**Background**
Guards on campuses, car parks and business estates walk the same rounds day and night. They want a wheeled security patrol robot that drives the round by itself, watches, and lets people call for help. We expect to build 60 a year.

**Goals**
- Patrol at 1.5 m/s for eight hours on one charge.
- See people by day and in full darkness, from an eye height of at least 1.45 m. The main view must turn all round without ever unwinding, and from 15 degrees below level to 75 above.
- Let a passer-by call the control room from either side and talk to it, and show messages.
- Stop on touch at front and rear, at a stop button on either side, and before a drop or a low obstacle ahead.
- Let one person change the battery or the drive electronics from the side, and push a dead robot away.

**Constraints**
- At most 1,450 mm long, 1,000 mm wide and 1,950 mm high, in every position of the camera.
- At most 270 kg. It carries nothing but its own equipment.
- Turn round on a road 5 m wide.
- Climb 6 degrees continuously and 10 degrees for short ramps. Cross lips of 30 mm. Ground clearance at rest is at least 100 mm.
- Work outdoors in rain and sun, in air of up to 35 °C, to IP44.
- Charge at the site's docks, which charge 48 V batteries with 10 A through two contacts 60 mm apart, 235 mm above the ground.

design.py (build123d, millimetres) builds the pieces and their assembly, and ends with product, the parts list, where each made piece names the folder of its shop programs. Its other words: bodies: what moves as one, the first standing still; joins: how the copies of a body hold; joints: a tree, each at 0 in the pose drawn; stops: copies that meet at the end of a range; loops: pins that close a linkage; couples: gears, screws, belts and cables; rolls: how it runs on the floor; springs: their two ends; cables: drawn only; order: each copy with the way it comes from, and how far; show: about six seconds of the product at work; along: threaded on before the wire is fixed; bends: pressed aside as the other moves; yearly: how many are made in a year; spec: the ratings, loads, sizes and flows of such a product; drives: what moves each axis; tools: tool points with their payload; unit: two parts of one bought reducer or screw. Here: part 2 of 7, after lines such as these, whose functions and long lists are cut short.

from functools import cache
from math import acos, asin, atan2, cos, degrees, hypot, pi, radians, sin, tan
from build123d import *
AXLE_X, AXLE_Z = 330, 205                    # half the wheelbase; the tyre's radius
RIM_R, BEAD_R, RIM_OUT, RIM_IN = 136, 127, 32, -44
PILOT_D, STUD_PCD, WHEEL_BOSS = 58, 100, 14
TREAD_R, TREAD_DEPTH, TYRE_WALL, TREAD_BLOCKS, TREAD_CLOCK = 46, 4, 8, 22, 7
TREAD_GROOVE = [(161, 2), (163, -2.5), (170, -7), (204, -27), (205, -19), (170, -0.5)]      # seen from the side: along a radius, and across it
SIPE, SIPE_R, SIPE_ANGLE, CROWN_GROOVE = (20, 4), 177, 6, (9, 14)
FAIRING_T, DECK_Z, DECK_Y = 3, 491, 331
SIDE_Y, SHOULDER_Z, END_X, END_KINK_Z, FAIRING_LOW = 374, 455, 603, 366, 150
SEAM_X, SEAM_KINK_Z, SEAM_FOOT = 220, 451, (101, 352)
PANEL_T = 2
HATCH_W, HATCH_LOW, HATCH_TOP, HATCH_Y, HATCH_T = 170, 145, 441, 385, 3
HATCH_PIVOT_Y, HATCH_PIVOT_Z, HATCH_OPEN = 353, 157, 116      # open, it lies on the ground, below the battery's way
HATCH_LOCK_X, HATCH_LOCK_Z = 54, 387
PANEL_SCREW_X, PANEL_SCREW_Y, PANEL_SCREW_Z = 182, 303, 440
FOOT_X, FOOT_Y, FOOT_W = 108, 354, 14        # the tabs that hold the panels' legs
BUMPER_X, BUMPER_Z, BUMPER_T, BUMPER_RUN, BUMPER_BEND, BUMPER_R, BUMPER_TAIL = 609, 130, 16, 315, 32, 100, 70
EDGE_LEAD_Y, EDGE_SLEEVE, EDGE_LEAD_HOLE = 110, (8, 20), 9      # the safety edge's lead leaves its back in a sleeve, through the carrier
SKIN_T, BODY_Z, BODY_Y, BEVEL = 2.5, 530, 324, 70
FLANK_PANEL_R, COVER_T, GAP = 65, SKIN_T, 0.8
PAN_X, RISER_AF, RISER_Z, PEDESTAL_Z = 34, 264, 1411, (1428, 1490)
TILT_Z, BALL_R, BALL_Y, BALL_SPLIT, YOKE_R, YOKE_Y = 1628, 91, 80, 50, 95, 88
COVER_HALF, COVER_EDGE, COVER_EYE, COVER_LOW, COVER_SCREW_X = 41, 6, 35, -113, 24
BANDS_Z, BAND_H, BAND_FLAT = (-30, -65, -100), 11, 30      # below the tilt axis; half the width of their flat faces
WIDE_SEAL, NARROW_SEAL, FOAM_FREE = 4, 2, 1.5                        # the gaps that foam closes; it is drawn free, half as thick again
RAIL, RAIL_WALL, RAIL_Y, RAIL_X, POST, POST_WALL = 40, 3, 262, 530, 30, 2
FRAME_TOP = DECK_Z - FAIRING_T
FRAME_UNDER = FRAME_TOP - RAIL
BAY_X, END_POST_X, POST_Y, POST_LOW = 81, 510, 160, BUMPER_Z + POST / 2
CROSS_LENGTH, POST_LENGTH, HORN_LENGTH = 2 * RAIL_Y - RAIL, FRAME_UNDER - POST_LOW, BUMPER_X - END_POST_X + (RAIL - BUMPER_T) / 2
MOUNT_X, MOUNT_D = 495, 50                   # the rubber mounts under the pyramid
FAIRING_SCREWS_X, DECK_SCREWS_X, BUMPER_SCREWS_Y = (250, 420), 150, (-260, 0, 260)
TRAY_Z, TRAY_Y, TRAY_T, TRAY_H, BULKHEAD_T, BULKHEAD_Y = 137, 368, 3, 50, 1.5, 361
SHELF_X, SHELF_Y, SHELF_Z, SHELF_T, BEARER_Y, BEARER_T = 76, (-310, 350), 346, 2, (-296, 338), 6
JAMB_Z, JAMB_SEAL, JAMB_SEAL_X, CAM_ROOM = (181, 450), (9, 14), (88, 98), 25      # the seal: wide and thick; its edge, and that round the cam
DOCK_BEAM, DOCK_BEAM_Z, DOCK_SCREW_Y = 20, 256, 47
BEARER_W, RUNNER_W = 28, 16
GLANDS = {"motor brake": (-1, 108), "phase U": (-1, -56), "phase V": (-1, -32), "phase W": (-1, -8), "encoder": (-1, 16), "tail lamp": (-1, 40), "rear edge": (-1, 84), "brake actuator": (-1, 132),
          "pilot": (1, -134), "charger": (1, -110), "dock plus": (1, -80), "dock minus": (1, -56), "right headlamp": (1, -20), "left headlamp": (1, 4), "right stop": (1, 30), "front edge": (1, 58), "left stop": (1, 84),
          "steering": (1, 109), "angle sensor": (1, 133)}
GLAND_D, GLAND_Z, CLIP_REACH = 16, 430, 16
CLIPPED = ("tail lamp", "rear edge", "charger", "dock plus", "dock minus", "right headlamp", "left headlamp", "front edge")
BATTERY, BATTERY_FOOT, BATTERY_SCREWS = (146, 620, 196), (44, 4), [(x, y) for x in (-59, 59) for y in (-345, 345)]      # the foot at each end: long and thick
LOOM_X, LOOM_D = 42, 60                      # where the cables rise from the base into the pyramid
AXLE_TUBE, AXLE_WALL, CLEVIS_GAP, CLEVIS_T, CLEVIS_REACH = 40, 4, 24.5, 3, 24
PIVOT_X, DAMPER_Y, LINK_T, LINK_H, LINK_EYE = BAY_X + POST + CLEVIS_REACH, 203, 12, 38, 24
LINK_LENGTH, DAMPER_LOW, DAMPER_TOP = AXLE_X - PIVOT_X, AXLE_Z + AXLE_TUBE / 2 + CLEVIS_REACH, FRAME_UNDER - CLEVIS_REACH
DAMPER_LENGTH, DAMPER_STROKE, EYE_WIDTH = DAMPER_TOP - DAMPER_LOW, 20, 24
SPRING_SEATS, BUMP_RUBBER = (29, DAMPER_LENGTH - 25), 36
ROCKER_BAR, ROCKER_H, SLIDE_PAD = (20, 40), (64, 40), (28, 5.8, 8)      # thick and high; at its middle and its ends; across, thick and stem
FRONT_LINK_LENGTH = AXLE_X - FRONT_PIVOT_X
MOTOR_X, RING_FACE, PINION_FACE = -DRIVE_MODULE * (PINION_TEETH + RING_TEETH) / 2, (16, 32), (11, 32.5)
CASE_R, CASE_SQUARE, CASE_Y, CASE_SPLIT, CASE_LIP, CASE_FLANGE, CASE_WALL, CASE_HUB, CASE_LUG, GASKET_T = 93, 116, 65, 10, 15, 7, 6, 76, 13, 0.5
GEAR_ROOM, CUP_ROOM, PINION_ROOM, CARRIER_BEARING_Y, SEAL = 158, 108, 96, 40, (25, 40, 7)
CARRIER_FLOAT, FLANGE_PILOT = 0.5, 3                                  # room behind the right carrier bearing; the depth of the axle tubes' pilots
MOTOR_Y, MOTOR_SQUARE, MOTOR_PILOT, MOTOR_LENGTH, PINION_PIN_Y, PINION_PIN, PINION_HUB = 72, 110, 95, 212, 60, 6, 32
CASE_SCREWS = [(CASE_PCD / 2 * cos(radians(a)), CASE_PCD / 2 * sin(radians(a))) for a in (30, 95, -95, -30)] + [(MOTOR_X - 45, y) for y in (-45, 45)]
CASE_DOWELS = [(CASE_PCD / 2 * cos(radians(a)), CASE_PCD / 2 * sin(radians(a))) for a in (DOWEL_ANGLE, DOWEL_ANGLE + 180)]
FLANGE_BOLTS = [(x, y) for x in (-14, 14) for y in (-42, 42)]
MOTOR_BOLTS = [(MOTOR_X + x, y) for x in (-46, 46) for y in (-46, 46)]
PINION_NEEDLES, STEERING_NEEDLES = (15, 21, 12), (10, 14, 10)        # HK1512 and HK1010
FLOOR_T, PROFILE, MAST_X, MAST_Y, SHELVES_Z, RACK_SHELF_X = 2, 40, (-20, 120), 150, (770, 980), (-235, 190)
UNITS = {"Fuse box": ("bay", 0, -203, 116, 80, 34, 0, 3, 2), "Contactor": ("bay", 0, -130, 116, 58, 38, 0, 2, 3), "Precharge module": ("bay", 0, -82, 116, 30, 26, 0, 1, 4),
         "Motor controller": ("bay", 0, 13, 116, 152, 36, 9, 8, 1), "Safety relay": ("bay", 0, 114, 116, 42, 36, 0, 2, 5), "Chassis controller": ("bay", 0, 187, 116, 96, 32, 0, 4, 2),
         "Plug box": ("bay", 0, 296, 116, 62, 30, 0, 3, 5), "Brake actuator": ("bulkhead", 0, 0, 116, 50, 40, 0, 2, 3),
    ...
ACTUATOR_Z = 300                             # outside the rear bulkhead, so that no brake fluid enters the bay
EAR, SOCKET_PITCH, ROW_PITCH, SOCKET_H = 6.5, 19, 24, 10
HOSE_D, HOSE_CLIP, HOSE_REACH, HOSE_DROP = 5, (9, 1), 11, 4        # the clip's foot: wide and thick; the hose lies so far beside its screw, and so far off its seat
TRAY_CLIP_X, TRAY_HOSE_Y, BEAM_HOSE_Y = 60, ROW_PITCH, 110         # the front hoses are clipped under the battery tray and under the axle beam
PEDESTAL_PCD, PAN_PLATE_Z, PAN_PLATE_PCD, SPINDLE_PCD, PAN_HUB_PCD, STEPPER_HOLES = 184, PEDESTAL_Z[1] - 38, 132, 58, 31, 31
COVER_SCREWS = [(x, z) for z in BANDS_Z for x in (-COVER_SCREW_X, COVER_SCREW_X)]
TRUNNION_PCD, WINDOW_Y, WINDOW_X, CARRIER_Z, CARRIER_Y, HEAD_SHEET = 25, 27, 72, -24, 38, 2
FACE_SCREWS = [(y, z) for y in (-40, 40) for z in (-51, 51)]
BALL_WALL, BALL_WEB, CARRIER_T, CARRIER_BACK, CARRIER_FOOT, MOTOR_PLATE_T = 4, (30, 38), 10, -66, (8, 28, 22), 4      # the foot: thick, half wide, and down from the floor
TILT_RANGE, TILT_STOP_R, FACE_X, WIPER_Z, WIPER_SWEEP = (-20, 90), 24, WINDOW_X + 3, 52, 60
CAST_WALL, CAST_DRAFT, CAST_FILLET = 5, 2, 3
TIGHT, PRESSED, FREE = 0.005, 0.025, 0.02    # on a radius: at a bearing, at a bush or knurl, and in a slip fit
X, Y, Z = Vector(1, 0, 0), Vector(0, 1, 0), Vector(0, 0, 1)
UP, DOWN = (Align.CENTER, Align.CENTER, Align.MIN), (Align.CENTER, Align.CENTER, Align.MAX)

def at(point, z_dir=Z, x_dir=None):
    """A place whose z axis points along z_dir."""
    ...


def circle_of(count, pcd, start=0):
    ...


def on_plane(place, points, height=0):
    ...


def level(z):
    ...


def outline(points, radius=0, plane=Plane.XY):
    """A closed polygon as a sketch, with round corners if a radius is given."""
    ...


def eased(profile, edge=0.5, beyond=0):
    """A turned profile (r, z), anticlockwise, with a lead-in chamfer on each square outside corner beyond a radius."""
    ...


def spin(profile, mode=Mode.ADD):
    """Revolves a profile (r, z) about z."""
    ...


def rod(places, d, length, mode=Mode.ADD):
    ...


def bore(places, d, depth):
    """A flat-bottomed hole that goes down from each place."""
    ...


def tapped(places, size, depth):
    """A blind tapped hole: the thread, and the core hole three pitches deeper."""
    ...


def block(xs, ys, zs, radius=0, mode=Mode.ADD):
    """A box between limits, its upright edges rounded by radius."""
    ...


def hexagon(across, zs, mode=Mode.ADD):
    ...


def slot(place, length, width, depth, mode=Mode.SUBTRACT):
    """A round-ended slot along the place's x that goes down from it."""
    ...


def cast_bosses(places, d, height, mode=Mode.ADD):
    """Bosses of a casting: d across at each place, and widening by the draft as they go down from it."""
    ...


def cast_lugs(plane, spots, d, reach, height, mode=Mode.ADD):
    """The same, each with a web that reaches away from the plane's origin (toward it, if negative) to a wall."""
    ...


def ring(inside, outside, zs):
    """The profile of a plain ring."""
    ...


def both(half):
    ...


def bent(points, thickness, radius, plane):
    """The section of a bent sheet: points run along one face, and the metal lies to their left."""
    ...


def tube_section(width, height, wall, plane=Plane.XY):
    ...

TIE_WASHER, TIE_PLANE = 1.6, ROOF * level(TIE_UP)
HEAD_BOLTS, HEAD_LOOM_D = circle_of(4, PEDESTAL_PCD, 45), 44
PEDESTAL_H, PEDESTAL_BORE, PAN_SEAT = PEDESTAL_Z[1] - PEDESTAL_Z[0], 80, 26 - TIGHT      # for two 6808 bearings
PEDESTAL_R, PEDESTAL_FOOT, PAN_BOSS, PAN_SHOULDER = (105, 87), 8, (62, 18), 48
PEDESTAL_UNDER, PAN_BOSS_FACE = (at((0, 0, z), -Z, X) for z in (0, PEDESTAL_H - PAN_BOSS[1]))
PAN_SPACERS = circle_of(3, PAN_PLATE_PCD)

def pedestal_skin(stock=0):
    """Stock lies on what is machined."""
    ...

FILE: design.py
def pedestal_core(stock=0):
    """The room in the cone, less a boss for the bearings, three for the motor's plate, and four ribs that take the bolts and centre that plate"""
    (foot, top), deck = PEDESTAL_R, PEDESTAL_H - CAST_WALL
    with BuildPart() as p:
        spin([(0, -10), (foot - CAST_WALL - 1, -10), (foot - CAST_WALL - 2, PEDESTAL_FOOT + 6), (top - 3, deck), (0, deck)])
        cast_bosses([PAN_BOSS_FACE * level(stock)], PAN_BOSS[0], PAN_BOSS[1], Mode.SUBTRACT)
        cast_bosses(on_plane(PAN_BOSS_FACE, PAN_SPACERS, stock), 11, PAN_BOSS[1], Mode.SUBTRACT)
        fillet(p.edges().group_by(Axis.Z)[-1], CAST_FILLET)
        cast_lugs(Plane(PEDESTAL_UNDER * level(stock)), circle_of(4, 2 * (PEDESTAL_BORE + 5), 45), 13, 16, PEDESTAL_H, Mode.SUBTRACT)
        cast_bosses([level(PEDESTAL_H + 10)], PAN_SHOULDER - 7, 2 * PAN_BOSS[1])
    return p.part


@cache
def make_pedestal():
    """A thin cast cone and its deck."""
    with BuildPart() as p:
        add(pedestal_skin())
        add(pedestal_core(), mode=Mode.SUBTRACT)
        bore([PEDESTAL_UNDER], 2 * PEDESTAL_BORE, PEDESTAL_H - PAN_BOSS[1])
        bore([PAN_BOSS_FACE, level(PEDESTAL_H)], 2 * PAN_SEAT, BEARINGS["6808"][2])
        bore([PAN_BOSS_FACE], PAN_SHOULDER, PAN_BOSS[1])
        tapped(on_plane(PEDESTAL_UNDER, HEAD_BOLTS), 6, 18)
        tapped(on_plane(PAN_BOSS_FACE, PAN_SPACERS), 4, 12)
    return p.part


YOKE_LOW = PEDESTAL_Z[1] + 2 - TILT_Z         # the turret and all that it carries are built about the ball's middle
CHEEKS = [at((0, side * YOKE_Y, 0), Y * side, X * -side) for side in (-1, 1)]
TRUNNION_SCREWS = circle_of(3, TRUNNION_PCD, 90)


def cheek_outline(half_width, low, plane):
    with BuildSketch(plane) as sketch:
        Circle(half_width)
        Rectangle(2 * half_width, -low, align=(Align.CENTER, Align.MAX))
    return sketch.sketch


TURRET = [(YOKE_R - 0.5, 18), (YOKE_R - 3, 21), (YOKE_R - 6, 44), (YOKE_R - 16, 55), (56, 55), (22, 39), (0, 39)]      # its skin, up from its underside
TURRET_H, TURRET_HUB, SEAL_SEAT_H, SPINDLE_SEAT = max(z for _, z in TURRET), (66, 84), 16, (70.2, 7)
ARM_HALF, ARM_FOOT, ARM_STEP, ARM_THICK, ARM_NECK, ARM_BEVEL, ARM_SINK = 29, COVER_LOW - 1, -74, 20, YOKE_Y - BALL_Y - 1, 4, 8      # under the cover
COVER_DEEP, COVER_GRIP, BAND_PROUD, NOTCH_R, NOTCH_WALL = 13, 4, 2, 4, 8
NOTCHES = [(ARM_HALF + 0.1, YOKE_Y - ARM_THICK), (COVER_HALF + 0.4, YOKE_Y - COVER_DEEP - 0.4)]      # for the arm and its cover: half wide, and from the middle
TUNNEL_Z, ARM_SCREWS, CABLE_WAY = YOKE_LOW + 31, [(x, YOKE_LOW + 37) for x in both(15)], (12, 5)      # the way: wide and deep
TRUNNION_FLANGE, STOP_SINK, COVER_SEAL = (COVER_EYE - 1, 2), 2, (46, 20)                             # the seal: round the eye, and across the cable's way
TURRET_DRAIN = at((YOKE_R, 0, YOKE_LOW + 42), X)
SPINDLE_SCREWS = circle_of(4, SPINDLE_PCD, 45)
TURRET_TAPS, TUNNEL = [place for cheek in CHEEKS for place in on_plane(cheek, ARM_SCREWS, -ARM_THICK)], CHEEKS[0] * Pos(0, TUNNEL_Z, -ARM_THICK)
TUNNEL_LENGTH = YOKE_Y - ARM_THICK - TURRET_HUB[0] / 2


def turret_section(points):
    return [(r, YOKE_LOW + z) for r, z in points]


def turret_skin(stock=0):
    """Stock lies on what is machined."""
    crown = [(TURRET[3][0] - 2 * stock, TURRET_H + stock), (TURRET[4][0] + 2 * stock, TURRET_H + stock)] if stock else []
    with BuildPart() as p:
        spin(turret_section([(0, -stock), (YOKE_R, -stock), *TURRET[:4], *crown, *TURRET[4:]]))
        for half, y in NOTCHES:
            with BuildSketch(Plane.XY.offset(ARM_FOOT + stock)):
                with GridLocations(1, 2 * (y + 25), 1, 2):
                    RectangleRounded(2 * half - 4 * stock, 50 - 4 * stock, NOTCH_R)
            extrude(amount=TURRET_H, taper=-CAST_DRAFT if stock else 0, mode=Mode.SUBTRACT)
    return p.part


def turret_core(stock=0):
    """The rooms in and round the hub, less a wall behind each notch"""
    inner, hub, under = TURRET_HUB[0] / 2, TURRET_HUB[1] / 2 + 1, TURRET_H - CAST_WALL
    with BuildPart() as p:
        revolve(outline(turret_section([(hub, -10), (YOKE_R - 4.5, -10), (YOKE_R - 5.5, 14), (YOKE_R - 11, 42), (YOKE_R - 19, under), (57, under), (hub + 2, under - 5)]), CAST_FILLET, Plane.XZ), Axis.Z)
        revolve(outline(turret_section([(-inner - 0.5, -10), (inner + 0.5, -10), (inner - 1, 39), (21, 34), (-21, 34), (1 - inner, 39)]), CAST_FILLET, Plane.XZ).split(Plane.YZ), Axis.Z)
        cast_lugs(Plane(at((0, 0, YOKE_LOW + SPINDLE_SEAT[1] - stock), -Z, X)), SPINDLE_SCREWS, 9, 6, 35, Mode.SUBTRACT)
        with BuildSketch(Plane.XY.offset(ARM_FOOT - CAST_WALL)):
            with GridLocations(1, 2 * (NOTCHES[0][1] - NOTCH_WALL + 25), 1, 2):
                RectangleRounded(2 * (COVER_HALF + CAST_WALL), 50, 16)
        extrude(amount=TURRET_H, taper=-CAST_DRAFT, mode=Mode.SUBTRACT)
    return p.part


@cache
def make_turret():
    """A thin cast bowl on a hub. It pans; the arms that carry the ball stand in its two notches."""
    under = at((0, 0, YOKE_LOW), -Z, X)
    with BuildPart() as p:
        add(turret_skin())
        add(turret_core(), mode=Mode.SUBTRACT)
        spin(ring(TURRET_HUB[1], TURRET_HUB[1] + 10, (YOKE_LOW, YOKE_LOW + SEAL_SEAT_H)), Mode.SUBTRACT)
        bore([under], *SPINDLE_SEAT)
        tapped(on_plane(under, SPINDLE_SCREWS, -SPINDLE_SEAT[1]), 4, 10)
        bore(TURRET_TAPS, 5, NOTCH_WALL + 2)
        bore([TUNNEL], CABLE_WAY[0], TUNNEL_LENGTH + 4)               # for the slip ring's leads with their plug
        bore([TURRET_DRAIN], 5, YOKE_R - 15)                          # drains the bowl under the ball
    return p.part


@cache
def make_turret_arm():
    """Built on its outer face: x across, y up, z out. It is thin beside the ball, and thick at its foot. The cable and its plug are laid into a channel that lies open under the cover."""
    with BuildPart() as p:
        block(both(ARM_HALF), (ARM_FOOT, ARM_STEP), (-ARM_THICK, 0))
        chamfer(p.edges().group_by(Axis.Z)[0], ARM_BEVEL)
        extrude(cheek_outline(ARM_HALF, ARM_FOOT, Plane.XY), -ARM_NECK)
        bore([level(0)], 18, ARM_NECK)
        slot(at((0, TUNNEL_Z / 2, 0), Z, Y), CABLE_WAY[0] - TUNNEL_Z, *CABLE_WAY)
        bore([Pos(0, TUNNEL_Z)], CABLE_WAY[0], ARM_THICK)
        bore([Pos(0, TILT_STOP_R)], 6.5, STOP_SINK)
        bore(on_plane(level(0), ARM_SCREWS), 10, ARM_SINK)
        bore(on_plane(level(0), ARM_SCREWS), 5.5, ARM_THICK)
        bore(on_plane(level(0), [(0, TILT_STOP_R), *TRUNNION_SCREWS, *COVER_SCREWS[:4]]), 3, ARM_NECK)
        tapped(on_plane(level(0), COVER_SCREWS[4:]), 3, 9)
    return p.part


LOOM_PLUG, LOOM_PLUG_AT = (7, 26, 5), Pos(0, -62, -CABLE_WAY[1])


@cache
def make_loom_plug():
    """Parts the slip ring's leads from the ball's; its halves pass the tunnel's sleeve"""
    with BuildPart() as p:
        block(both(LOOM_PLUG[0] / 2), both(LOOM_PLUG[1] / 2), (0, LOOM_PLUG[2]))
        chamfer(p.edges().filter_by(Axis.Y).group_by(Axis.Z)[-1], 1)
    return p.part


def cover_seal(grow, thickness, mode=Mode.ADD):
    with BuildSketch() as sketch:
        Circle(COVER_SEAL[0] / 2 + grow)
        Rectangle(COVER_SEAL[1] + 2 * grow, grow - COVER_LOW, align=(Align.CENTER, Align.MAX))
    extrude(sketch.sketch, thickness, mode=mode)


@cache
def make_cover_gasket():
    """Lies over the channel, and closes round the trunnion's flange, which is bedded in sealant"""
    with BuildPart() as p:
        cover_seal(0, FOAM_FREE * NARROW_SEAL)
        rod([level(0)], TRUNNION_FLANGE[0], FOAM_FREE * NARROW_SEAL, Mode.SUBTRACT)
    return p.part


@cache
def make_tunnel_sleeve():
    """Seals the cable's way from the turret's hub into the arm"""
    with BuildPart() as p:
        spin(eased(ring(CABLE_WAY[0] - 2.5, CABLE_WAY[0] + 0.4, (-TUNNEL_LENGTH, ARM_THICK - CABLE_WAY[1] - 5)), 0.4, 5))
    return p.part


@cache
def make_cheek_cover():
    """Built on the arm's face: x across, y up, z out. Its skin carries the turret's round upward, and domes over into the ball. Three raised bands take its screws."""
    crest = YOKE_R - YOKE_Y + BAND_PROUD
    with BuildPart() as skin:
        with BuildSketch(Plane((0, 0, -YOKE_Y), x_dir=-Z, z_dir=X)):
            add(cheek_outline(YOKE_R, COVER_LOW - 10, Plane.XY))
            split(bisect_by=Plane.YZ)
        revolve(axis=Axis((0, 0, -YOKE_Y), Y))
    with BuildPart() as p:
        extrude(cheek_outline(COVER_HALF, COVER_LOW, Plane.XY.offset(-COVER_DEEP)), COVER_DEEP + crest)
        chamfer(p.edges().group_by(Axis.Z)[0].sort_by(Axis.Y)[1:], ARM_BEVEL)
        add(skin.part, mode=Mode.INTERSECT)
        fillet([e for e in p.edges() if e.center().Y > COVER_LOW + 1 and e.bounding_box().min.Z > -3 and e.bounding_box().max.Z < 0], COVER_EDGE)
        for z in BANDS_Z:
            band = [(COVER_HALF - 1, -5), (COVER_HALF - 1.5, 1), (BAND_FLAT, crest)]
            extrude(outline(band + [(-x, up) for x, up in band[::-1]], plane=Plane.XZ.offset(-z)), BAND_H / 2, both=True)
        with Locations(CHEEKS[0].inverse()):
            add(ball_body(-1), mode=Mode.SUBTRACT)
        extrude(cheek_outline(ARM_HALF + 0.3, COVER_LOW, Plane.XY), -COVER_DEEP, mode=Mode.SUBTRACT)
        bore([level(crest)], COVER_EYE, crest)
        cover_seal(0.5, NARROW_SEAL, Mode.SUBTRACT)
        bore(on_plane(level(crest), COVER_SCREWS), 6.5, crest - COVER_GRIP)
        bore(on_plane(level(crest), COVER_SCREWS), 3.4, crest)
    return p.part


def ball_body(wall=0):
    with BuildPart() as p:
        Sphere(BALL_R - wall, rotation=(90, 0, 0))
        Box(300, 2 * (BALL_Y - wall), 300, mode=Mode.INTERSECT)
    return p.part


SPLIT_FACE, BALL_RIM = (at((x, 0, 0), X, Y) for x in (BALL_SPLIT, BALL_SPLIT - NARROW_SEAL))
CARRIER_UNDER = CARRIER_Z - CARRIER_T
CARRIER_SCREWS, CUP_SIZE, WEB_FACE = [(y, CARRIER_UNDER - 12) for y in both(18)], (28, 9), at((BALL_WEB[1], 0, 0), X, Y)
STOP_GROOVE, STOP_ARC, FACE_PADS_D = (3.8, 3), (89 - TILT_RANGE[1], 91 - TILT_RANGE[0]), 140


@cache
def ball_core(stock=0):
    """The room inside the ball's shell, less its bosses and the web that carries the cameras. Stock lies on the web's seat."""
    seat = CARRIER_FOOT[1] - 2
    with BuildPart() as p:
        add(ball_body(BALL_WALL))
        fillet(p.faces().filter_by(GeomType.PLANE).edges(), 6)
        with Locations(*(at((0, side * (BALL_Y - CUP_SIZE[1]), 0), Y * side) for side in (-1, 1))):
            Cone(CUP_SIZE[0] / 2 + 4, TILT_STOP_R + 8, CUP_SIZE[1] - BALL_WALL, align=UP, mode=Mode.SUBTRACT)
        block((BALL_WEB[0], BALL_WEB[1] - 2), both(BALL_R), (-BALL_R, CARRIER_UNDER - 5), mode=Mode.SUBTRACT)
        fillet(p.edges(Select.NEW), 3)
        for y, z in FACE_SCREWS:
            block((BALL_WEB[0] + 2, BALL_R), (y - 4, y + 4), sorted((z * 0.92, z * 2)), mode=Mode.SUBTRACT)
        block((BALL_WEB[0], BALL_WEB[1] + stock), both(seat), (CARRIER_UNDER - CARRIER_FOOT[2], CARRIER_UNDER + stock), mode=Mode.SUBTRACT)
    return p.part


@cache
def make_ball_shell():
    """Cast aluminium: the heat sink of all that is in it. With 12 W and full sun, in still air of 35 C, it reaches 53 C."""
    with BuildPart() as p:
        add(ball_body())
        add(ball_core(), mode=Mode.SUBTRACT)
        for side in (-1, 1):
            bore([at((0, side * BALL_Y, 0), Y * side)], CUP_SIZE[0] + 0.3, CUP_SIZE[1])
            with BuildSketch(Plane.XZ.offset(-side * BALL_Y)) as groove:          # the stop screw ends the tilt just beyond its range
                SlotArc(Edge.make_circle(TILT_STOP_R, start_angle=STOP_ARC[0], end_angle=STOP_ARC[1]), STOP_GROOVE[0])
            extrude(groove.sketch, STOP_GROOVE[1], dir=Y * -side, mode=Mode.SUBTRACT)
        split(bisect_by=Plane(BALL_RIM), keep=Keep.BOTTOM)
        tapped(on_plane(BALL_RIM, FACE_SCREWS), 3, 10)
        bore(on_plane(WEB_FACE, CARRIER_SCREWS), 5, BALL_WEB[1] - BALL_WEB[0])
    return p.part


WINDOWS = [at((WINDOW_X, y, 0), X, Y) for y in both(WINDOW_Y)]
WINDOW_D, WIPER_AT, WIPER_NECK, WIPER_BOSS = 44, at((FACE_X, 0, WIPER_Z), X, Y), 10, (18, 14)


def face_skin(stock=0):
    """A cap with a flat front and a boss for the wiper. Stock lies on front and back."""
    with BuildPart() as p:
        Sphere(BALL_R, rotation=(0, 90, 0))
        block((BALL_RIM.position.X - stock, FACE_X + stock), both(BALL_R), both(BALL_R), mode=Mode.INTERSECT)
        cast_bosses([WIPER_AT * level(stock)], *WIPER_BOSS)
    return p.part


def face_core(stock=0):
    """The room behind the face, less four lugs for its screws and one for the wiper's motor"""
    with BuildPart() as p:
        Sphere(BALL_R - BALL_WALL, rotation=(0, 90, 0))
        block((BALL_SPLIT - 10, WINDOW_X - 2), both(BALL_R), both(BALL_R), mode=Mode.INTERSECT)
        cast_lugs(Plane(BALL_RIM * level(-stock) * Rot(180, 0, 0)), FACE_SCREWS, 11, 12, FACE_X - BALL_SPLIT, Mode.SUBTRACT)
        cast_lugs(Plane((FACE_X - WIPER_BOSS[1] - 2, 0, 0), x_dir=Z, z_dir=-X), [(WIPER_Z, 0)], WIPER_BOSS[0], 12, WIPER_BOSS[1], Mode.SUBTRACT)
    return p.part


@cache
def make_ball_face():
    """Its front is flat, and the windows lie flush in it for the wiper."""
    with BuildPart() as p:
        add(face_skin())
        add(face_core(), mode=Mode.SUBTRACT)
        with BuildSketch(Plane(BALL_RIM)):                            # the rim stands back from the lugs, which set the foam's squeeze
            Circle(BALL_R)
            Circle(FACE_PADS_D / 2, mode=Mode.SUBTRACT)
        extrude(amount=NARROW_SEAL, mode=Mode.SUBTRACT)
        rod(WINDOWS, WINDOW_D + 0.4, 30, Mode.SUBTRACT)
        bore(WINDOWS, WINDOW_D - 6, 6)
        rod(on_plane(BALL_RIM, FACE_SCREWS), 3.4, 40, Mode.SUBTRACT)
        rod(on_plane(SPLIT_FACE, FACE_SCREWS, 5), 6.5, 40, Mode.SUBTRACT)
        bore([WIPER_AT], WIPER_NECK + 0.3, WIPER_BOSS[1])
        bore([WIPER_AT * level(-WIPER_BOSS[1])], WIPER_BOSS[0] + 1, 6)
    return p.part


# ================================================================ wheels
@cache
def make_wheel():
    """Cast alloy wheel, 10 x 2.50, four studs on PCD 100; z points outward from the mounting face."""
    fork = [(26, -13), (62, -15), (97, -24), (124, -47), (130, -37), (96, -14), (61, -4.5)]
    with BuildPart() as p:
        spin([(RIM_R, RIM_IN), (RIM_R, RIM_IN + 4), (BEAD_R, RIM_IN + 5), (BEAD_R, -26), (116, -18), (116, 6), (BEAD_R, 14), (BEAD_R, RIM_OUT - 5), (RIM_R, RIM_OUT - 4), (RIM_R, RIM_OUT),
              (RIM_R - 6, RIM_OUT), (123, 24), (123, 16), (112, 8), (112, -20), (123, -28), (123, RIM_IN)])
        with BuildPart() as spokes:
            with BuildSketch():
                with PolarLocations(0, 4):
                    Polygon(*fork, *[(x, -y) for x, y in fork[::-1]], align=None)
            extrude(amount=RIM_OUT)
            spin([(0, 0), (62, 0), (112, 12), (125, 18), (125, 26), (RIM_R - 4, RIM_OUT - 3), (RIM_R - 4, RIM_OUT - 0.5), (90, RIM_OUT - 0.5), (0, RIM_OUT - 6)], Mode.INTERSECT)
        rod([level(0)], 126, WHEEL_BOSS)
        rod([level(0)], 72, RIM_OUT - 6)
        rod([level(RIM_OUT - 6)], 72, 10, Mode.SUBTRACT)
        rod([level(0)], PILOT_D + 0.1, 40, Mode.SUBTRACT)
        bore(on_plane(level(WHEEL_BOSS), circle_of(4, STUD_PCD, 45)), 11, WHEEL_BOSS)
        rod([at((114, 0, -2), -X)], 8, 26)                            # the valve, behind the gap in a forked spoke
    return p.part


TYRE_MIDDLE, RIM_HALF = (RIM_IN + RIM_OUT) / 2, (RIM_OUT - RIM_IN) / 2


def carcass(wall=0):
    """The tyre without its pattern; with a wall, what lies deeper. The round tread ends in a shoulder, from which the side draws in to the bead."""
    shoulder = (AXLE_Z - TREAD_R, TREAD_R - wall)
    side = (shoulder[0] - 2, shoulder[1] - 2)
    bead = [(BEAD_R - 0.4, RIM_HALF - 5 - wall), (RIM_R + 0.5, RIM_HALF - 4 - wall), (RIM_R + 2, RIM_HALF + 1 - wall)]
    with BuildPart() as p:
        with BuildSketch(Plane((0, 0, TYRE_MIDDLE), x_dir=X, z_dir=-Y)):
            with BuildLine():
                Polyline((bead[0][0], 0), *bead)
                SagittaArc(bead[-1], side, 1)
                Line(side, shoulder)
                mirror(about=Plane.XZ)
                ThreePointArc(shoulder, (AXLE_Z - wall, 0), (shoulder[0], -shoulder[1]))
            make_face()
        revolve(axis=Axis.Z)
    return p.part

@cache
def make_tyre():
    """3.00-10 tubeless. Slanting grooves part each shoulder into blocks, and each block has a sipe."""
    with BuildPart() as pattern:
        for side, start in ((1, TREAD_CLOCK), (-1, TREAD_CLOCK + 180 / TREAD_BLOCKS)):
            with BuildSketch(Plane.XY.offset(TYRE_MIDDLE + side * sum(CROWN_GROOVE) / 2)):
                with PolarLocations(0, TREAD_BLOCKS, start):
                    Polygon(*TREAD_GROOVE, align=None)
                with PolarLocations(SIPE_R, TREAD_BLOCKS, start + SIPE_ANGLE):
                    SlotOverall(*SIPE, rotation=90)
            extrude(amount=side * TREAD_R)
        add(Rot(0, 0, 180) * carcass(TREAD_DEPTH), mode=Mode.SUBTRACT)
    with BuildPart() as p:
        add(carcass())
        add(carcass(TYRE_WALL), mode=Mode.SUBTRACT)
        for side in (-1, 1):                                          # the grooves beside the crown's rib
            spin(ring(2 * (AXLE_Z - TREAD_DEPTH - 3), 2 * AXLE_Z, sorted(TYRE_MIDDLE + side * z for z in CROWN_GROOVE)), Mode.SUBTRACT)
        add(pattern.part, mode=Mode.SUBTRACT)
    return p.part


@cache
def make_hub_cap():
    with BuildPart() as p:
        spin([(26, 18), (29.05 + PRESSED, 18), (29.05 + PRESSED, RIM_OUT - 6), (34, RIM_OUT - 6), (34, RIM_OUT - 3), (31, RIM_OUT - 2), (31, RIM_OUT + 2), (28, RIM_OUT + 5), (0, RIM_OUT + 6), (0, RIM_OUT + 4), (26, RIM_OUT + 3)])
    return p.part


# ================================================================ standard parts
ACROSS_FLATS = {4: 7, 5: 8, 6: 10, 8: 13, 10: 16, 12: 18, 16: 24}
CAP_HEAD = {3: (5.5, 2.5), 4: (7, 3), 5: (8.5, 4), 6: (10, 5), 8: (13, 6), 10: (16, 8)}          # head, key
BUTTON_HEAD = {3: (5.7, 2), 4: (7.6, 2.5), 5: (9.5, 3), 6: (10.5, 4), 8: (14, 5)}
HEX_HEAD, THIN_NUT = {8: 5.3, 10: 6.4}, {5: 2.5, 10: 5}
LOCK_NUT = {4: (3.2, 5), 5: (4.7, 6.2), 10: (8.4, 11.4), 12: (10.8, 14.4), 16: (14.8, 19.6)}     # hexagon, overall
CLINCH_NUT = {3: (4.2, 6.3, 1.5), 4: (5.4, 7.9, 2), 5: (6.4, 8.7, 2)}                            # shank, body, height
STANDOFF_D, RIVET_NUT_D = {3: 4.2, 5: 7.1}, 7
LARGE_WASHER = {5: (5.3, 15, 1.2), 6: (6.4, 18, TIE_WASHER), 8: (8.4, 24, 2), 10: (10.5, 30, 2.5)}      # bore, outside, thickness
GLAND = {12: (15, 16.7, 22, 6.6), 16: (19, 21.2, 25, 10)}                                        # hexagon, cap, height, bore
BEARINGS = {"6204": (20, 47, 14), "6802": (15, 24, 5), "6808": (40, 52, 7), "6908": (40, 62, 12)}


def shank(d, length, point=0.4):
    spin([(0, -length), (d / 2 - point, -length), (d / 2, point - length), (d / 2, 0), (0, 0)])


@cache
def make_standard(name):
    """A screw, nut, pin or other standard part by its catalogue name."""
    kind, size = name.split()
    d, length, *_ = [float(n) for n in size.lstrip("M").split("x")] + [0]
    with BuildPart() as p:
        if kind == "ISO4762":
            shank(d, length)
            spin(eased(ring(0, CAP_HEAD[d][0], (0, d)), 0.3))
            hexagon(CAP_HEAD[d][1], (0.45 * d, d), Mode.SUBTRACT)
        elif kind == "ISO7380":
            r = BUTTON_HEAD[d][0] / 2
            shank(d, length)
            spin([(0, 0), (r, 0), (r, 0.08 * d), (0.85 * r, 0.3 * d), (0.5 * r, 0.55 * d), (0, 0.55 * d)])
            hexagon(BUTTON_HEAD[d][1], (0.15 * d, d), Mode.SUBTRACT)
        elif kind == "TAPPING":
            spin([(0, -length), (0.1 * d, -length), (d / 2, 0.8 * d - length), (d / 2, 0), (0.95 * d, 0), (0.95 * d, 0.48 * d), (0.62 * d, 0.83 * d), (0, 0.83 * d)])
            hexagon(0.6 * d, (0.38 * d, d), Mode.SUBTRACT)
        elif kind == "ISO4017":
            shank(d, length)
            hexagon(ACROSS_FLATS[d], (0, HEX_HEAD[d]))
        elif kind == "ISO4026":
            shank(d, length)
            hexagon(d / 2, (-0.45 * d, 0), Mode.SUBTRACT)
        elif kind == "ROD":
            shank(d, length)
        elif kind in ("ISO2338", "ISO8734"):
            spin(eased(ring(0, d, (0, length)), 0.1 * d))
        elif kind == "ISO4035":
            hexagon(ACROSS_FLATS[d], (0, THIN_NUT[d]))
            rod([level(0)], d, 20, Mode.SUBTRACT)
        elif kind == "ISO10511":
            hexagon(ACROSS_FLATS[d], (0, LOCK_NUT[d][0]))
            spin([(0, LOCK_NUT[d][0]), (0.47 * ACROSS_FLATS[d], LOCK_NUT[d][0]), (0.4 * ACROSS_FLATS[d], LOCK_NUT[d][1]), (0, LOCK_NUT[d][1])])
            rod([level(0)], d, 20, Mode.SUBTRACT)
        elif kind == "DIN1587":
            hexagon(ACROSS_FLATS[d], (0, 0.8 * d))
            rod([level(0)], 1.52 * d, 2 * d)
            fillet(p.edges().group_by(Axis.Z)[-1], 0.7 * d)
            rod([level(0)], d, 1.2 * d, Mode.SUBTRACT)
        elif kind == "CLINCH":
            rod([level(-0.9)], CLINCH_NUT[d][0], 0.9)
            rod([level(0)], *CLINCH_NUT[d][1:])
            rod([level(-1)], d, 20, Mode.SUBTRACT)
        elif kind == "STANDOFF":
            spin(ring(d, STANDOFF_D[d], (0, length)))
        elif kind == "STUD":
            spin([(0, 0), (d / 2, 0), (d / 2, length - 0.45), (d / 2 - 0.45, length), (0, length)])
        elif kind == "ISO7093":
            spin(ring(*LARGE_WASHER[d][:2], (0, LARGE_WASHER[d][2])))
        elif kind == "ISO8752":
            spin(eased(ring(0.6 * d, d + 2 * PRESSED, (0, length)), 0.3, 0.4 * d))          # a slotted spring pin, as fitted
        elif kind == "ORING":
            Torus((d + length) / 2, length / 2)
        elif kind == "GLAND":
            across, cap, high, way = GLAND[d]
            spin([(way / 2, -8), (d / 2, -8), (d / 2, 5.5), (cap / 2, 5.5), (cap / 2, high - 6), (0.36 * cap, high), (way / 2, high)])
            hexagon(across, (0, 3.5))
            bore([level(high)], way, high)
    return p.part


def standard(piece):
    return make_standard(PIECES[piece]["bought"])


@cache
def make_inner_ring(number):
    d, outside, width = BEARINGS[number]
    with BuildPart() as p:
        spin(eased(ring(d, d + 0.32 * (outside - d), (0, width)), 0.3))
    return p.part


@cache
def make_outer_ring(number):
    d, outside, width = BEARINGS[number]
    with BuildPart() as p:
        spin(eased(ring(d + 0.32 * (outside - d) + 0.2, outside, (0, width)), 0.3))
    return p.part


@cache
def make_needle_bearing(inside, outside, width):
    """A drawn cup; its needles run on the hardened journal itself, which slides in."""
    with BuildPart() as p:
        spin(eased(ring(inside + 2 * FREE, outside, (0, width))))
    return p.part


def panel_nut(d, across, height):
    with BuildPart() as p:
        hexagon(across, (0, height))
        rod([level(0)], d, height, Mode.SUBTRACT)
    return p.part


@cache
def make_gland_nut():
    return panel_nut(12, 17, 5)


@cache
def make_large_gland_nut():
    return panel_nut(16, 22, 5)


@cache
def make_rivet_nut():
    """Its head lies flush; once set it bulges behind the wall"""
    with BuildPart() as p:
        spin([(2.5, -12), (RIVET_NUT_D / 2 - 0.4, -12), (RIVET_NUT_D / 2, -11), (RIVET_NUT_D / 2, 0), (2.7, 0), (2.7, -5), (2.5, -5)])
    return p.part


# ================================================================ chassis frame
def tube(side, wall, length):
    """Square tube along x, about its middle."""
    extrude(tube_section(side, side, wall, Plane.YZ), length / 2, both=True)


def channel(half_width, height, thickness, length):
    """A U of sheet along y, its underside on z = 0."""
    extrude(bent([(-half_width, height), (-half_width, 0), (half_width, 0), (half_width, height)], thickness, thickness, Plane.XZ), length / 2, both=True)


def unit_screws(where):
    """The fixing holes of the electric units on one level."""
    return [(x + end * (length / 2 + EAR), y + end * width / 4) for on, x, y, length, width, *_ in UNITS.values() if on == where for end in (-1, 1)]


LEVELS = {"bay": level(SHELF_Z + SHELF_T), "floor": level(BODY_Z), "lower": level(SHELVES_Z[0]), "upper": level(SHELVES_Z[1]), "bulkhead": at((-BAY_X, 0, ACTUATOR_Z), -X, Y)}
RAIL_NUT_HOLES = on_plane(level(RAIL / 2), [(x, 0) for half in (*FAIRING_SCREWS_X, DECK_SCREWS_X) for x in both(half)])
RAIL_MOUNT_HOLES, RAIL_KEY_HOLES = ([at((x, 0, way * RAIL / 2), Z * way) for x in both(MOUNT_X)] for way in (1, -1))


@cache
def make_rail():
    with BuildPart() as p:
        tube(RAIL, RAIL_WALL, 2 * RAIL_X)
        bore(RAIL_NUT_HOLES, RIVET_NUT_D, RAIL_WALL)
        bore(RAIL_MOUNT_HOLES, 11, RAIL_WALL)
        bore(RAIL_KEY_HOLES, 18, RAIL_WALL)                           # the mount's bolt passes, and clamps the top wall only
    return p.part


CLIP_HOLES = [at((y, 0, -RAIL / 2), -Z) for y in sorted({GLANDS[name][1] for name in CLIPPED})]


@cache
def make_cross_member():
    """The holes in its underside take the cable clips' rivet nuts, or drain it."""
    with BuildPart() as p:
        tube(RAIL, RAIL_WALL, CROSS_LENGTH)
        bore(CLIP_HOLES, RIVET_NUT_D, RAIL_WALL)
    return p.part


@cache
def make_cable_clip():
    """Hangs from z = 0; its tie is drawn up to the cable."""
    eye = at((CLIP_REACH - 3, 0, GLAND_Z - FRAME_UNDER), X)
    with BuildPart() as p:
        block((-6, CLIP_REACH + 3), both(6), (-2, 0), 2)
        block((CLIP_REACH - 3, CLIP_REACH + 3), both(3), (GLAND_Z - FRAME_UNDER + 4, 0))
        rod([eye], 11, 6)
        rod([eye], 7.2, 6, Mode.SUBTRACT)
        bore([level(0)], 5.3, 2)
    return p.part


@cache
def make_hose_clip():
    """Its foot lies on z = 0, and its rubber lining grips the hose, which runs along x."""
    wide, thick = HOSE_CLIP
    eye = at((-wide / 2, HOSE_REACH, HOSE_DROP), X)
    with BuildPart() as p:
        block(both(wide / 2), (-wide / 2, HOSE_REACH), (0, thick))
        rod([eye], 2 * HOSE_DROP, wide)
        rod([eye], HOSE_D, wide, Mode.SUBTRACT)
        bore([level(thick)], 4.3, thick)
    return p.part


@cache
def make_post():
    with BuildPart() as p:
        tube(POST, POST_WALL, POST_LENGTH)
    return p.part


@cache
def make_end_post():
    """With the horn, it takes the drive's whole push on a bumper's corner at half its yield."""
    with BuildPart() as p:
        tube(RAIL, RAIL_WALL, POST_LENGTH)
    return p.part


@cache
def make_horn():
    with BuildPart() as p:
        extrude(tube_section(RAIL, POST, RAIL_WALL, Plane.YZ), HORN_LENGTH / 2, both=True)
    return p.part


def bumper_path(beyond=0):
    """From the middle of the bumper to its left tip."""
    with BuildLine() as path:
        run = Line((0, 0), (0, BUMPER_RUN))
        bend = JernArc(run @ 1, run % 1, BUMPER_R, BUMPER_BEND)
        Line(bend @ 1, bend @ 1 + (bend % 1) * (BUMPER_TAIL + beyond))
    return path.wire()


BUMPER_SCREWS = [at((-BUMPER_T / 2, y, 0), -X) for y in BUMPER_SCREWS_Y]
EDGE_LEAD = at((-BUMPER_T / 2, EDGE_LEAD_Y, 0), -X)


@cache
def make_bumper_carrier():
    with BuildPart() as p:
        with BuildSketch(Plane.XZ) as bar:
            Rectangle(BUMPER_T, POST)
        sweep(bar.sketch, bumper_path())
        mirror(about=Plane.XZ)
        bore(BUMPER_SCREWS, 6.6, BUMPER_T)
        bore([EDGE_LEAD], EDGE_LEAD_HOLE, BUMPER_T)
    return p.part


HATCH_PIVOTS = [at((end * BAY_X, side * HATCH_PIVOT_Y, HATCH_PIVOT_Z - TRAY_Z), X * end) for side in (-1, 1) for end in (-1, 1)]
TRAY_CLIPS = [at((x, side * (TRAY_HOSE_Y + HOSE_REACH), 0), -Z, X * side) for x in both(TRAY_CLIP_X) for side in (-1, 1)]


@cache
def make_battery_tray():
    """Its floor ends just inside the hatches' swing. Its flanges run on to carry the hatches and stop them when shut."""
    end = HATCH_Y - HATCH_T
    with BuildPart() as p:
        channel(BAY_X, TRAY_H, TRAY_T, 2 * end)
        for side in (-1, 1):
            cut = [(TRAY_Y, 0), (end, 0), (end, 42), (TRAY_Y + 7, 34), (TRAY_Y + 7, 10), (TRAY_Y, 7)]
            extrude(outline([(side * y, z) for y, z in cut], plane=Plane.YZ), 100, both=True, mode=Mode.SUBTRACT)
        bore(HATCH_PIVOTS, CLINCH_NUT[5][0], TRAY_T)
        bore(on_plane(level(TRAY_T), BATTERY_SCREWS), CLINCH_NUT[5][0], TRAY_T)
        bore(TRAY_CLIPS, 4, TRAY_T)                                   # the hose clips' studs lie flush under the battery
    return p.part


@cache
def make_tray_lip():
    """Built on the left. It curls up inside the hatch's swing and presses on the shut hatch; the battery folds it down on its way out."""
    under, hatch = TRAY_Z - 1.5, HATCH_Y - HATCH_T
    section = [(TRAY_Y - 12, under), (TRAY_Y + 3, under), (hatch - 4, HATCH_LOW - 2), (hatch + 0.3, HATCH_PIVOT_Z - 2), (hatch - 1.2, HATCH_PIVOT_Z - 1.5), (hatch - 5.3, HATCH_LOW - 1.2), (TRAY_Y + 2.4, TRAY_Z), (TRAY_Y - 12, TRAY_Z)]
    with BuildPart() as p:
        extrude(outline(section, plane=Plane.YZ), BAY_X - TRAY_T, both=True)
    return p.part


def jamb_edge(beyond):
    """Up the side of the hatch's opening, and round its cam."""
    plain, wide = (x + beyond for x in JAMB_SEAL_X)
    return [(plain, JAMB_Z[0]), (plain, HATCH_LOCK_Z - CAM_ROOM - 10), (wide, HATCH_LOCK_Z - CAM_ROOM + 10), (wide, HATCH_LOCK_Z + CAM_ROOM - 10), (plain, HATCH_LOCK_Z + CAM_ROOM + 10), (plain, JAMB_Z[1])]


@cache
def make_jamb():
    """Welded to a bulkhead's edge; its seal shuts the gap between the wheel well and the bay."""
    with BuildPart() as p:
        extrude(outline([(BAY_X, JAMB_Z[1]), (BAY_X, JAMB_Z[0]), *jamb_edge(JAMB_SEAL[0])]), BULKHEAD_T / 2, both=True)
    return p.part


@cache
def make_jamb_seal():
    """Drawn free: the side panel and its edging squeeze it by a third."""
    with BuildPart() as p:
        extrude(outline(jamb_edge(JAMB_SEAL[0]) + jamb_edge(0)[::-1]), JAMB_SEAL[1] / 2, both=True)
    return p.part


DOCK_BEAM_X, DOCK_BEAM_LENGTH = END_POST_X + (RAIL + DOCK_BEAM) / 2, 2 * POST_Y + RAIL - 10
DOCK_BEAM_AT, DOCK_HOLES = at((DOCK_BEAM_X, 0, DOCK_BEAM_Z), X, Y), [Pos(y, 0, DOCK_BEAM / 2) for y in both(DOCK_SCREW_Y)]


@cache
def make_dock_beam():
    """Across the front end posts: it takes the push of the dock and of the charging plug."""
    with BuildPart() as p:
        tube(DOCK_BEAM, POST_WALL, DOCK_BEAM_LENGTH)
        bore(DOCK_HOLES, RIVET_NUT_D, POST_WALL)
    return p.part


def bulkhead(end):
    """Keeps the wheels' spray out of the bay; built as it stands."""
    top, low, rail = FRAME_TOP - 2, FRAME_UNDER - 0.5, RAIL / 2 + 1
    half = [(BULKHEAD_Y, TRAY_Z + TRAY_H), (BULKHEAD_Y, SHOULDER_Z - 3.5), (SIDE_Y - 3, SHOULDER_Z - 3.5), (SIDE_Y - 3, SHOULDER_Z - 1.5), (DECK_Y - 1, FRAME_TOP), (RAIL_Y + rail, FRAME_TOP),
            (RAIL_Y + rail, low), (RAIL_Y - rail, low), (RAIL_Y - rail, top)]
    with BuildPart() as p:
        extrude(outline([*half, *[(-y, z) for y, z in half[::-1]]], plane=Plane.YZ.offset(end * BAY_X)), BULKHEAD_T, dir=X * -end)
        bore([gland_place(name) for name, (wall, _) in GLANDS.items() if wall == end], GLAND_D + 0.3, BULKHEAD_T)
        if end < 0:
            bore(on_plane(LEVELS["bulkhead"], unit_screws("bulkhead")), 4, BULKHEAD_T)
    return p.part


def gland_place(name):
    end, y = GLANDS[name]
    return at((end * BAY_X, y, GLAND_Z), X * end, Z)


@cache
def make_rear_bulkhead():
    return bulkhead(-1)


@cache
def make_front_bulkhead():
    return bulkhead(1)


SILL_HOLES = [(x, FOOT_Y) for x in both(FOOT_X)]


@cache
def make_sill():
    """Built on the left; its arms pass between the open hatch and the steered tyre."""
    half = [(100, 304), (FOOT_X + 8, FOOT_Y - 8), (FOOT_X + 8, FOOT_Y + 8), (FOOT_X - 12, FOOT_Y + 8), (88, 322)]
    with BuildPart() as p:
        extrude(outline([*half, *[(-x, y) for x, y in half[::-1]]], 3), TRAY_T, dir=-Z)
        bore(on_plane(level(0), SILL_HOLES), 4.5, TRAY_T)
    return p.part


@cache
def make_shelf_bearer():
    with BuildPart() as p:
        block(both(BAY_X - BULKHEAD_T), both(BEARER_W / 2), (-BEARER_T, 0))
        bore([level(0)], 6, BEARER_T)
    return p.part


@cache
def make_shelf_runner():
    """Joins the bearers along a bulkhead, so that the shelf slides level from end to end."""
    with BuildPart() as p:
        block(both(RUNNER_W / 2), (BEARER_Y[0] + BEARER_W / 2, BEARER_Y[1] - BEARER_W / 2), (-BEARER_T, 0))
    return p.part


@cache
def make_bay_shelf():
    """Every lead that leaves it has its plug just behind a hatch: at the battery on the right, and at the plug box on the left.
    With these drawn and its two screws out, it slides through the left hatch with its own leads in place."""
    with BuildPart() as p:
        extrude(bent([(-SHELF_X, 18), (-SHELF_X, 0), (SHELF_X, 0), (SHELF_X, 18)], SHELF_T, SHELF_T, Plane.XZ.offset(-SHELF_Y[0])), SHELF_Y[1] - SHELF_Y[0], dir=Y)
        bore(on_plane(level(SHELF_T), unit_screws("bay")), 4, SHELF_T)
        bore([Pos(0, y, SHELF_T) for y in BEARER_Y], 6.6, SHELF_T)
    return p.part


PANEL_HOLES = [Pos(0, PANEL_SCREW_Y, DECK_Z - PANEL_T), at((0, SIDE_Y - PANEL_T, PANEL_SCREW_Z), Y)]


@cache
def make_panel_bracket():
    """Built as it stands on the left rail."""
    rail, side, top = RAIL_Y + RAIL / 2, SIDE_Y - PANEL_T, DECK_Z - PANEL_T
    with BuildPart() as p:
        extrude(bent([(side, PANEL_SCREW_Z - 8), (side, SHOULDER_Z - 2), (DECK_Y - 2, top), (rail, top), (rail, top - 30)], 3, 3, Plane.YZ), 10, both=True)
        bore(PANEL_HOLES, CLINCH_NUT[5][0], 3)
    return p.part


DECK_SCREWS = [(x, y) for x in both(DECK_SCREWS_X) for y in both(RAIL_Y)]


@cache
def make_deck():
    with BuildPart() as p:
        block(both(SEAM_X - GAP), both(RAIL_Y + RAIL / 2), (-FAIRING_T, 0), 4)
        bore(on_plane(level(0), DECK_SCREWS), 5.5, FAIRING_T)
        bore([Pos(LOOM_X, 0)], LOOM_D, FAIRING_T)
    return p.part


# ================================================================ suspension
CLEVIS_HALF = CLEVIS_GAP / 2 + CLEVIS_T
CLEVIS_EYE = at((0, CLEVIS_HALF, CLEVIS_REACH), Y)


@cache
def make_clevis():
    """Its back lies on z = 0, and its bolt runs along y."""
    high = CLEVIS_REACH + 14
    with BuildPart() as p:
        extrude(bent([(-CLEVIS_HALF, high), (-CLEVIS_HALF, 0), (CLEVIS_HALF, 0), (CLEVIS_HALF, high)], CLEVIS_T, CLEVIS_T, Plane.YZ), POST / 2, both=True)
        fillet(p.edges().filter_by(Axis.Y).group_by(Axis.Z)[-1], 12)
        bore([CLEVIS_EYE], 10.2, 2 * CLEVIS_HALF)
    return p.part


def axle_link(length):
    """From its pivot at the origin to the fork that is welded over the axle."""
    edge = [(0, LINK_H / 2), (length - 60, LINK_H / 2), (length - 28, 29), (length + 10, 29)]
    with BuildPart() as p:
        extrude(outline([*edge, *[(x, -y) for x, y in edge[::-1]]]), LINK_T / 2, both=True)
        Cylinder(LINK_H / 2, LINK_T)
        block((length - AXLE_TUBE / 2, length + 20), both(AXLE_TUBE / 2 + 0.2), both(LINK_T), mode=Mode.SUBTRACT)
        bore([level(LINK_T / 2)], LINK_EYE, LINK_T)
    return p.part


@cache
def make_trailing_link():
    return axle_link(LINK_LENGTH)


@cache
def make_front_link():
    return axle_link(FRONT_LINK_LENGTH)


ROCKER_BAR_LENGTH, PAD_HOLES = 2 * POST_Y - POST, [Pos(y, 0, LINK_T / 2) for y in both(POST_Y)]


@cache
def make_rocker_bar():
    """Between the bay's front posts; x runs across the robot, and z = 0 is its front face."""
    with BuildPart() as p:
        block(both(ROCKER_BAR_LENGTH / 2), both(ROCKER_BAR[1] / 2), (-ROCKER_BAR[0], 0))
        bore([level(0)], 10, ROCKER_BAR[0])
    return p.part


@cache
def make_rocker():
    """It carries the front links and rocks on one bolt, so that all four wheels keep their load on twisted ground. Its pads slide on the posts."""
    half = [(POST_Y + 24, ROCKER_H[1] / 2), (POST_Y - 24, ROCKER_H[1] / 2), (30, ROCKER_H[0] / 2)]
    upper = [*half, *[(-x, y) for x, y in half[::-1]]]
    with BuildPart() as p:
        extrude(outline([*upper, *[(x, -y) for x, y in upper[::-1]]], 8), LINK_T / 2, both=True)
        bore([level(LINK_T / 2)], LINK_EYE, LINK_T)
        bore(PAD_HOLES, SLIDE_PAD[2], LINK_T)
    return p.part


@cache
def make_slide_pad():
    across, thick, stem = SLIDE_PAD
    with BuildPart() as p:
        spin(eased([(0, -9), (stem / 2 + PRESSED, -9), (stem / 2 + PRESSED, 0), (across / 2, 0), (across / 2, thick), (0, thick)], 0.8))
    return p.part


@cache
def make_pivot_bush():
    """One of a pair; its flange holds the link sideways."""
    r = LINK_EYE / 2 + 0.2
    with BuildPart() as p:
        spin([(6.9, 0), (r - 1, 0), (r, 1), (r, LINK_T / 2), (16, LINK_T / 2), (16, EYE_WIDTH / 2 - 0.2), (6.9, EYE_WIDTH / 2 - 0.2)])
    return p.part


@cache
def make_pivot_sleeve():
    """The eye bolt draws the clevis's ears onto its ends."""
    with BuildPart() as p:
        spin(eased(ring(10.1, 14, both(EYE_WIDTH / 2)), 0.4, 6))
    return p.part


def damper_eye(z):
    """The seat of a spherical bearing."""
    rod([at((0, -5.5, z), Y)], 26, 11)
    with Locations(level(z)):
        Sphere(9.55, rotation=(90, 0, 0), mode=Mode.SUBTRACT)


@cache
def make_damper_ball():
    with BuildPart() as p:
        Sphere(9.5)
        Cylinder(6.75, EYE_WIDTH)
        Cylinder(5.05, EYE_WIDTH, mode=Mode.SUBTRACT)
    return p.part


@cache
def make_bump_rubber():
    """Under the spring's upper seat; it meets the damper's body after half the stroke, and bears 2 kN at its end."""
    with BuildPart() as p:
        spin([(5.9, -BUMP_RUBBER), (11, -BUMP_RUBBER), (15, -BUMP_RUBBER / 2), (15, 0), (5.9, 0)])
    return p.part


@cache
def make_damper_body():
    low = SPRING_SEATS[0]
    with BuildPart() as p:
        spin([(0, 8), (9, 8), (9, 18), (15, 20), (15, low - 4), (26, low - 4), (26, low), (15, low), (15, 98), (6.05, 98), (6.05, 68 + DAMPER_STROKE), (12, 68 + DAMPER_STROKE), (12, 60 - DAMPER_STROKE), (0, 60 - DAMPER_STROKE)])
        damper_eye(0)
    return p.part


@cache
def make_damper_rod():
    high = SPRING_SEATS[1]
    with BuildPart() as p:
        spin([(0, 60), (11.95, 60), (11.95, 68), (6, 68), (6, high - 6), (17, high - 6), (17, high), (26, high), (26, high + 4), (9, high + 6), (9, DAMPER_LENGTH - 8), (0, DAMPER_LENGTH - 8)])
        damper_eye(DAMPER_LENGTH)
    return p.part


@cache
def make_road_spring():
    """Wire 6, nine active coils, 20 N/mm, 142 long when free: 420 N as fitted."""
    with BuildPart() as p:
        spin(ring(36, 48, (0, SPRING_SEATS[1] - SPRING_SEATS[0])))
    return p.part


# ================================================================ rear axle; z runs to the left from the robot's middle
def case_outline(z):
    with BuildSketch(Plane.XY.offset(z)) as sketch:
        Circle(CASE_R)
        with Locations((MOTOR_X, 0)):
            RectangleRounded(CASE_SQUARE, CASE_SQUARE, 12)
        fillet([v for v in sketch.vertices() if abs(hypot(v.X, v.Y) - CASE_R) < 0.01 and v.X < 0 and abs(v.Y) > 1], 12)
    return sketch.sketch


def carrier_seat(side):
    """Diameter and depth: the left bearing is pressed home, and the right one has room behind it."""
    _, seat, width = BEARINGS["6908"]
    return seat - 2 * TIGHT, width + (0 if side > 0 else CARRIER_FLOAT)


def case_hub(side):
    """What both halves have round the axle: bearing seat, one bore for the seal and the axle tube's pilot, and that tube's bolts."""
    inside = at((0, 0, side * CARRIER_BEARING_Y), Z * -side, X)
    seat, depth = carrier_seat(side)
    bore([inside], seat, depth)
    bore([inside], CARRIER_RELIEF, depth + 1)
    bore([inside], 30, CASE_Y)
    bore([at((0, 0, side * CASE_Y), Z * side, X)], SEAL[1], SEAL[2] + FLANGE_PILOT)
    bore(on_plane(inside, FLANGE_BOLTS, CAST_FILLET), 14, 9 + CAST_FILLET)
    bore(on_plane(inside, FLANGE_BOLTS), 8.5, CASE_Y)


CUP_PRESS = 0.035                                                     # R6, for a drawn needle cup in aluminium
PINION_SEAT, STEERING_SEAT = ((outside - CUP_PRESS, width) for _, outside, width in (PINION_NEEDLES, STEERING_NEEDLES))
PINION_RELIEF, CARRIER_RELIEF, SCREW_LUG_H, DOWEL_LUG_H, PAD_STOCK = 17, 54, 26, 16, 2
COVER_FACE, PAD_X = CASE_SPLIT + GASKET_T, MOTOR_X + MOTOR_SQUARE / 2 + 1


def drafted_drum(d, start, end):
    """d across at the start, narrowing by the draft, and rounded at its end."""
    with BuildPart() as p:
        with Locations(at((0, 0, start), Z * (end - start))):
            Cone(d / 2, d / 2 - abs(end - start) * tan(radians(CAST_DRAFT)), abs(end - start), align=UP)
        fillet(p.edges().filter_by(GeomType.CIRCLE).sort_by(SortBy.RADIUS)[0], CAST_FILLET)
    return p.part


def axle_pad(side, stock):
    """The hub round the bearing, and the pad for the axle tube's flange."""
    with BuildSketch(Plane(at((0, 0, side * (CASE_Y + stock)), Z * side, X))) as sketch:
        Circle(CASE_HUB / 2)
        RectangleRounded(2 * FLANGE_HALF[0], 2 * FLANGE_HALF[1], 12)
        fillet([v for v in sketch.vertices() if abs(v.Y) > 1 and hypot(v.X, v.Y) < CASE_HUB / 2 + 0.01], 2 * CAST_FILLET)
    extrude(sketch.sketch, CARRIER_BEARING_Y + 2 - CASE_Y - stock, taper=-CAST_DRAFT)


def case_core(side, stock=0):
    """The room for the gears, and the holes that are cast for bearing and shaft; on the left also the room in the motor's neck."""
    face, (_, seat, width) = (CASE_SPLIT if side < 0 else COVER_FACE) - side * stock, BEARINGS["6908"]
    with BuildPart() as p:
        for across, end in ((CUP_ROOM if side < 0 else GEAR_ROOM, CARRIER_BEARING_Y), (seat - 1, CARRIER_BEARING_Y + width - 2), (30, CASE_Y + 12)):
            add(drafted_drum(across, face, side * end))
        if side > 0:
            with Locations((MOTOR_X, 0)):
                add(drafted_drum(PINION_ROOM, face, MOTOR_Y + 12))
    return p.part


def case_skin(stock=0):
    """A cup on a plate, with lugs for screws and dowels and a boss for the pinion's bearing. Stock lies on what is machined."""
    face = CASE_SPLIT + stock
    with BuildPart() as p:
        extrude(case_outline(face), -CASE_FLANGE - stock, taper=CAST_DRAFT)
        add(drafted_drum(CUP_ROOM + 2 * CASE_WALL, face, -CARRIER_BEARING_Y - CASE_WALL))
        fillet(p.edges(Select.NEW).sort_by(Axis.Z)[0], CAST_FILLET)
        axle_pad(-1, stock)
        for spots, over in ((CASE_SCREWS, stock), (CASE_DOWELS, 0)):
            cast_bosses([at((x, y, CASE_SPLIT - CASE_LIP - over), -Z) for x, y in spots], CASE_LUG, CASE_LIP - 1)
        cast_lugs(Plane(at((0, 0, CASE_SPLIT - PINION_SEAT[1] - CASE_WALL), -Z, X)), [(MOTOR_X, 0)], PINION_NEEDLES[1] + 2 * CASE_WALL, -30, CASE_LIP)
    return p.part


@cache
def make_gear_case():
    """The right half, round the differential. The case is filled for life with fluid gear grease, up to the half shafts; its bolts and the motor's flange go in with sealant."""
    face = level(CASE_SPLIT)
    with BuildPart() as p:
        add(case_skin())
        add(case_core(-1), mode=Mode.SUBTRACT)
        case_hub(-1)
        bore([face * Pos(MOTOR_X, 0)], *PINION_SEAT)
        bore([face * Pos(MOTOR_X, 0)], PINION_RELIEF, PINION_SEAT[1] + 1)
        bore(on_plane(face, CASE_SCREWS), 6.6, CASE_LIP)
        bore(on_plane(face, CASE_DOWELS), 6, CASE_LIP)
    return p.part


def cover_skin(stock=0):
    """A drum and a neck for the motor, on one flange, with lugs for their screws. Stock lies on what is machined."""
    face, top, neck = COVER_FACE - stock, MOTOR_Y + stock, MOTOR_Y + stock - COVER_FACE - 2
    with BuildPart() as p:
        extrude(case_outline(face), CASE_FLANGE + stock, taper=CAST_DRAFT)
        add(drafted_drum(GEAR_ROOM + 2 * CASE_WALL, face, CARRIER_BEARING_Y + CASE_WALL))
        fillet(p.edges(Select.NEW).sort_by(Axis.Z)[-1], CAST_FILLET)
        axle_pad(1, PAD_STOCK)
        fillet(p.edges(Select.NEW), CAST_FILLET)
        cast_lugs(Plane.XY.offset(CASE_Y + PAD_STOCK), [(-CASE_HUB / 2, 0)], CASE_HUB / 2, 10, CASE_Y - CARRIER_BEARING_Y)
        cast_bosses(on_plane(level(COVER_FACE + SCREW_LUG_H), CASE_SCREWS[:4]), CASE_LUG, SCREW_LUG_H - 2)
        cast_bosses(on_plane(level(COVER_FACE + DOWEL_LUG_H), CASE_DOWELS), CASE_LUG, DOWEL_LUG_H - 2)
        cast_bosses([Pos(MOTOR_X, 0, top)], MOTOR_PILOT + 2 * CAST_WALL, neck)
        cast_lugs(Plane((MOTOR_X, 0, top)), [(x - MOTOR_X, y) for x, y in MOTOR_BOLTS], 16, -16, neck)
    return p.part


DOWEL_SLOT, DOWEL_DEPTH = (7, 6), 10
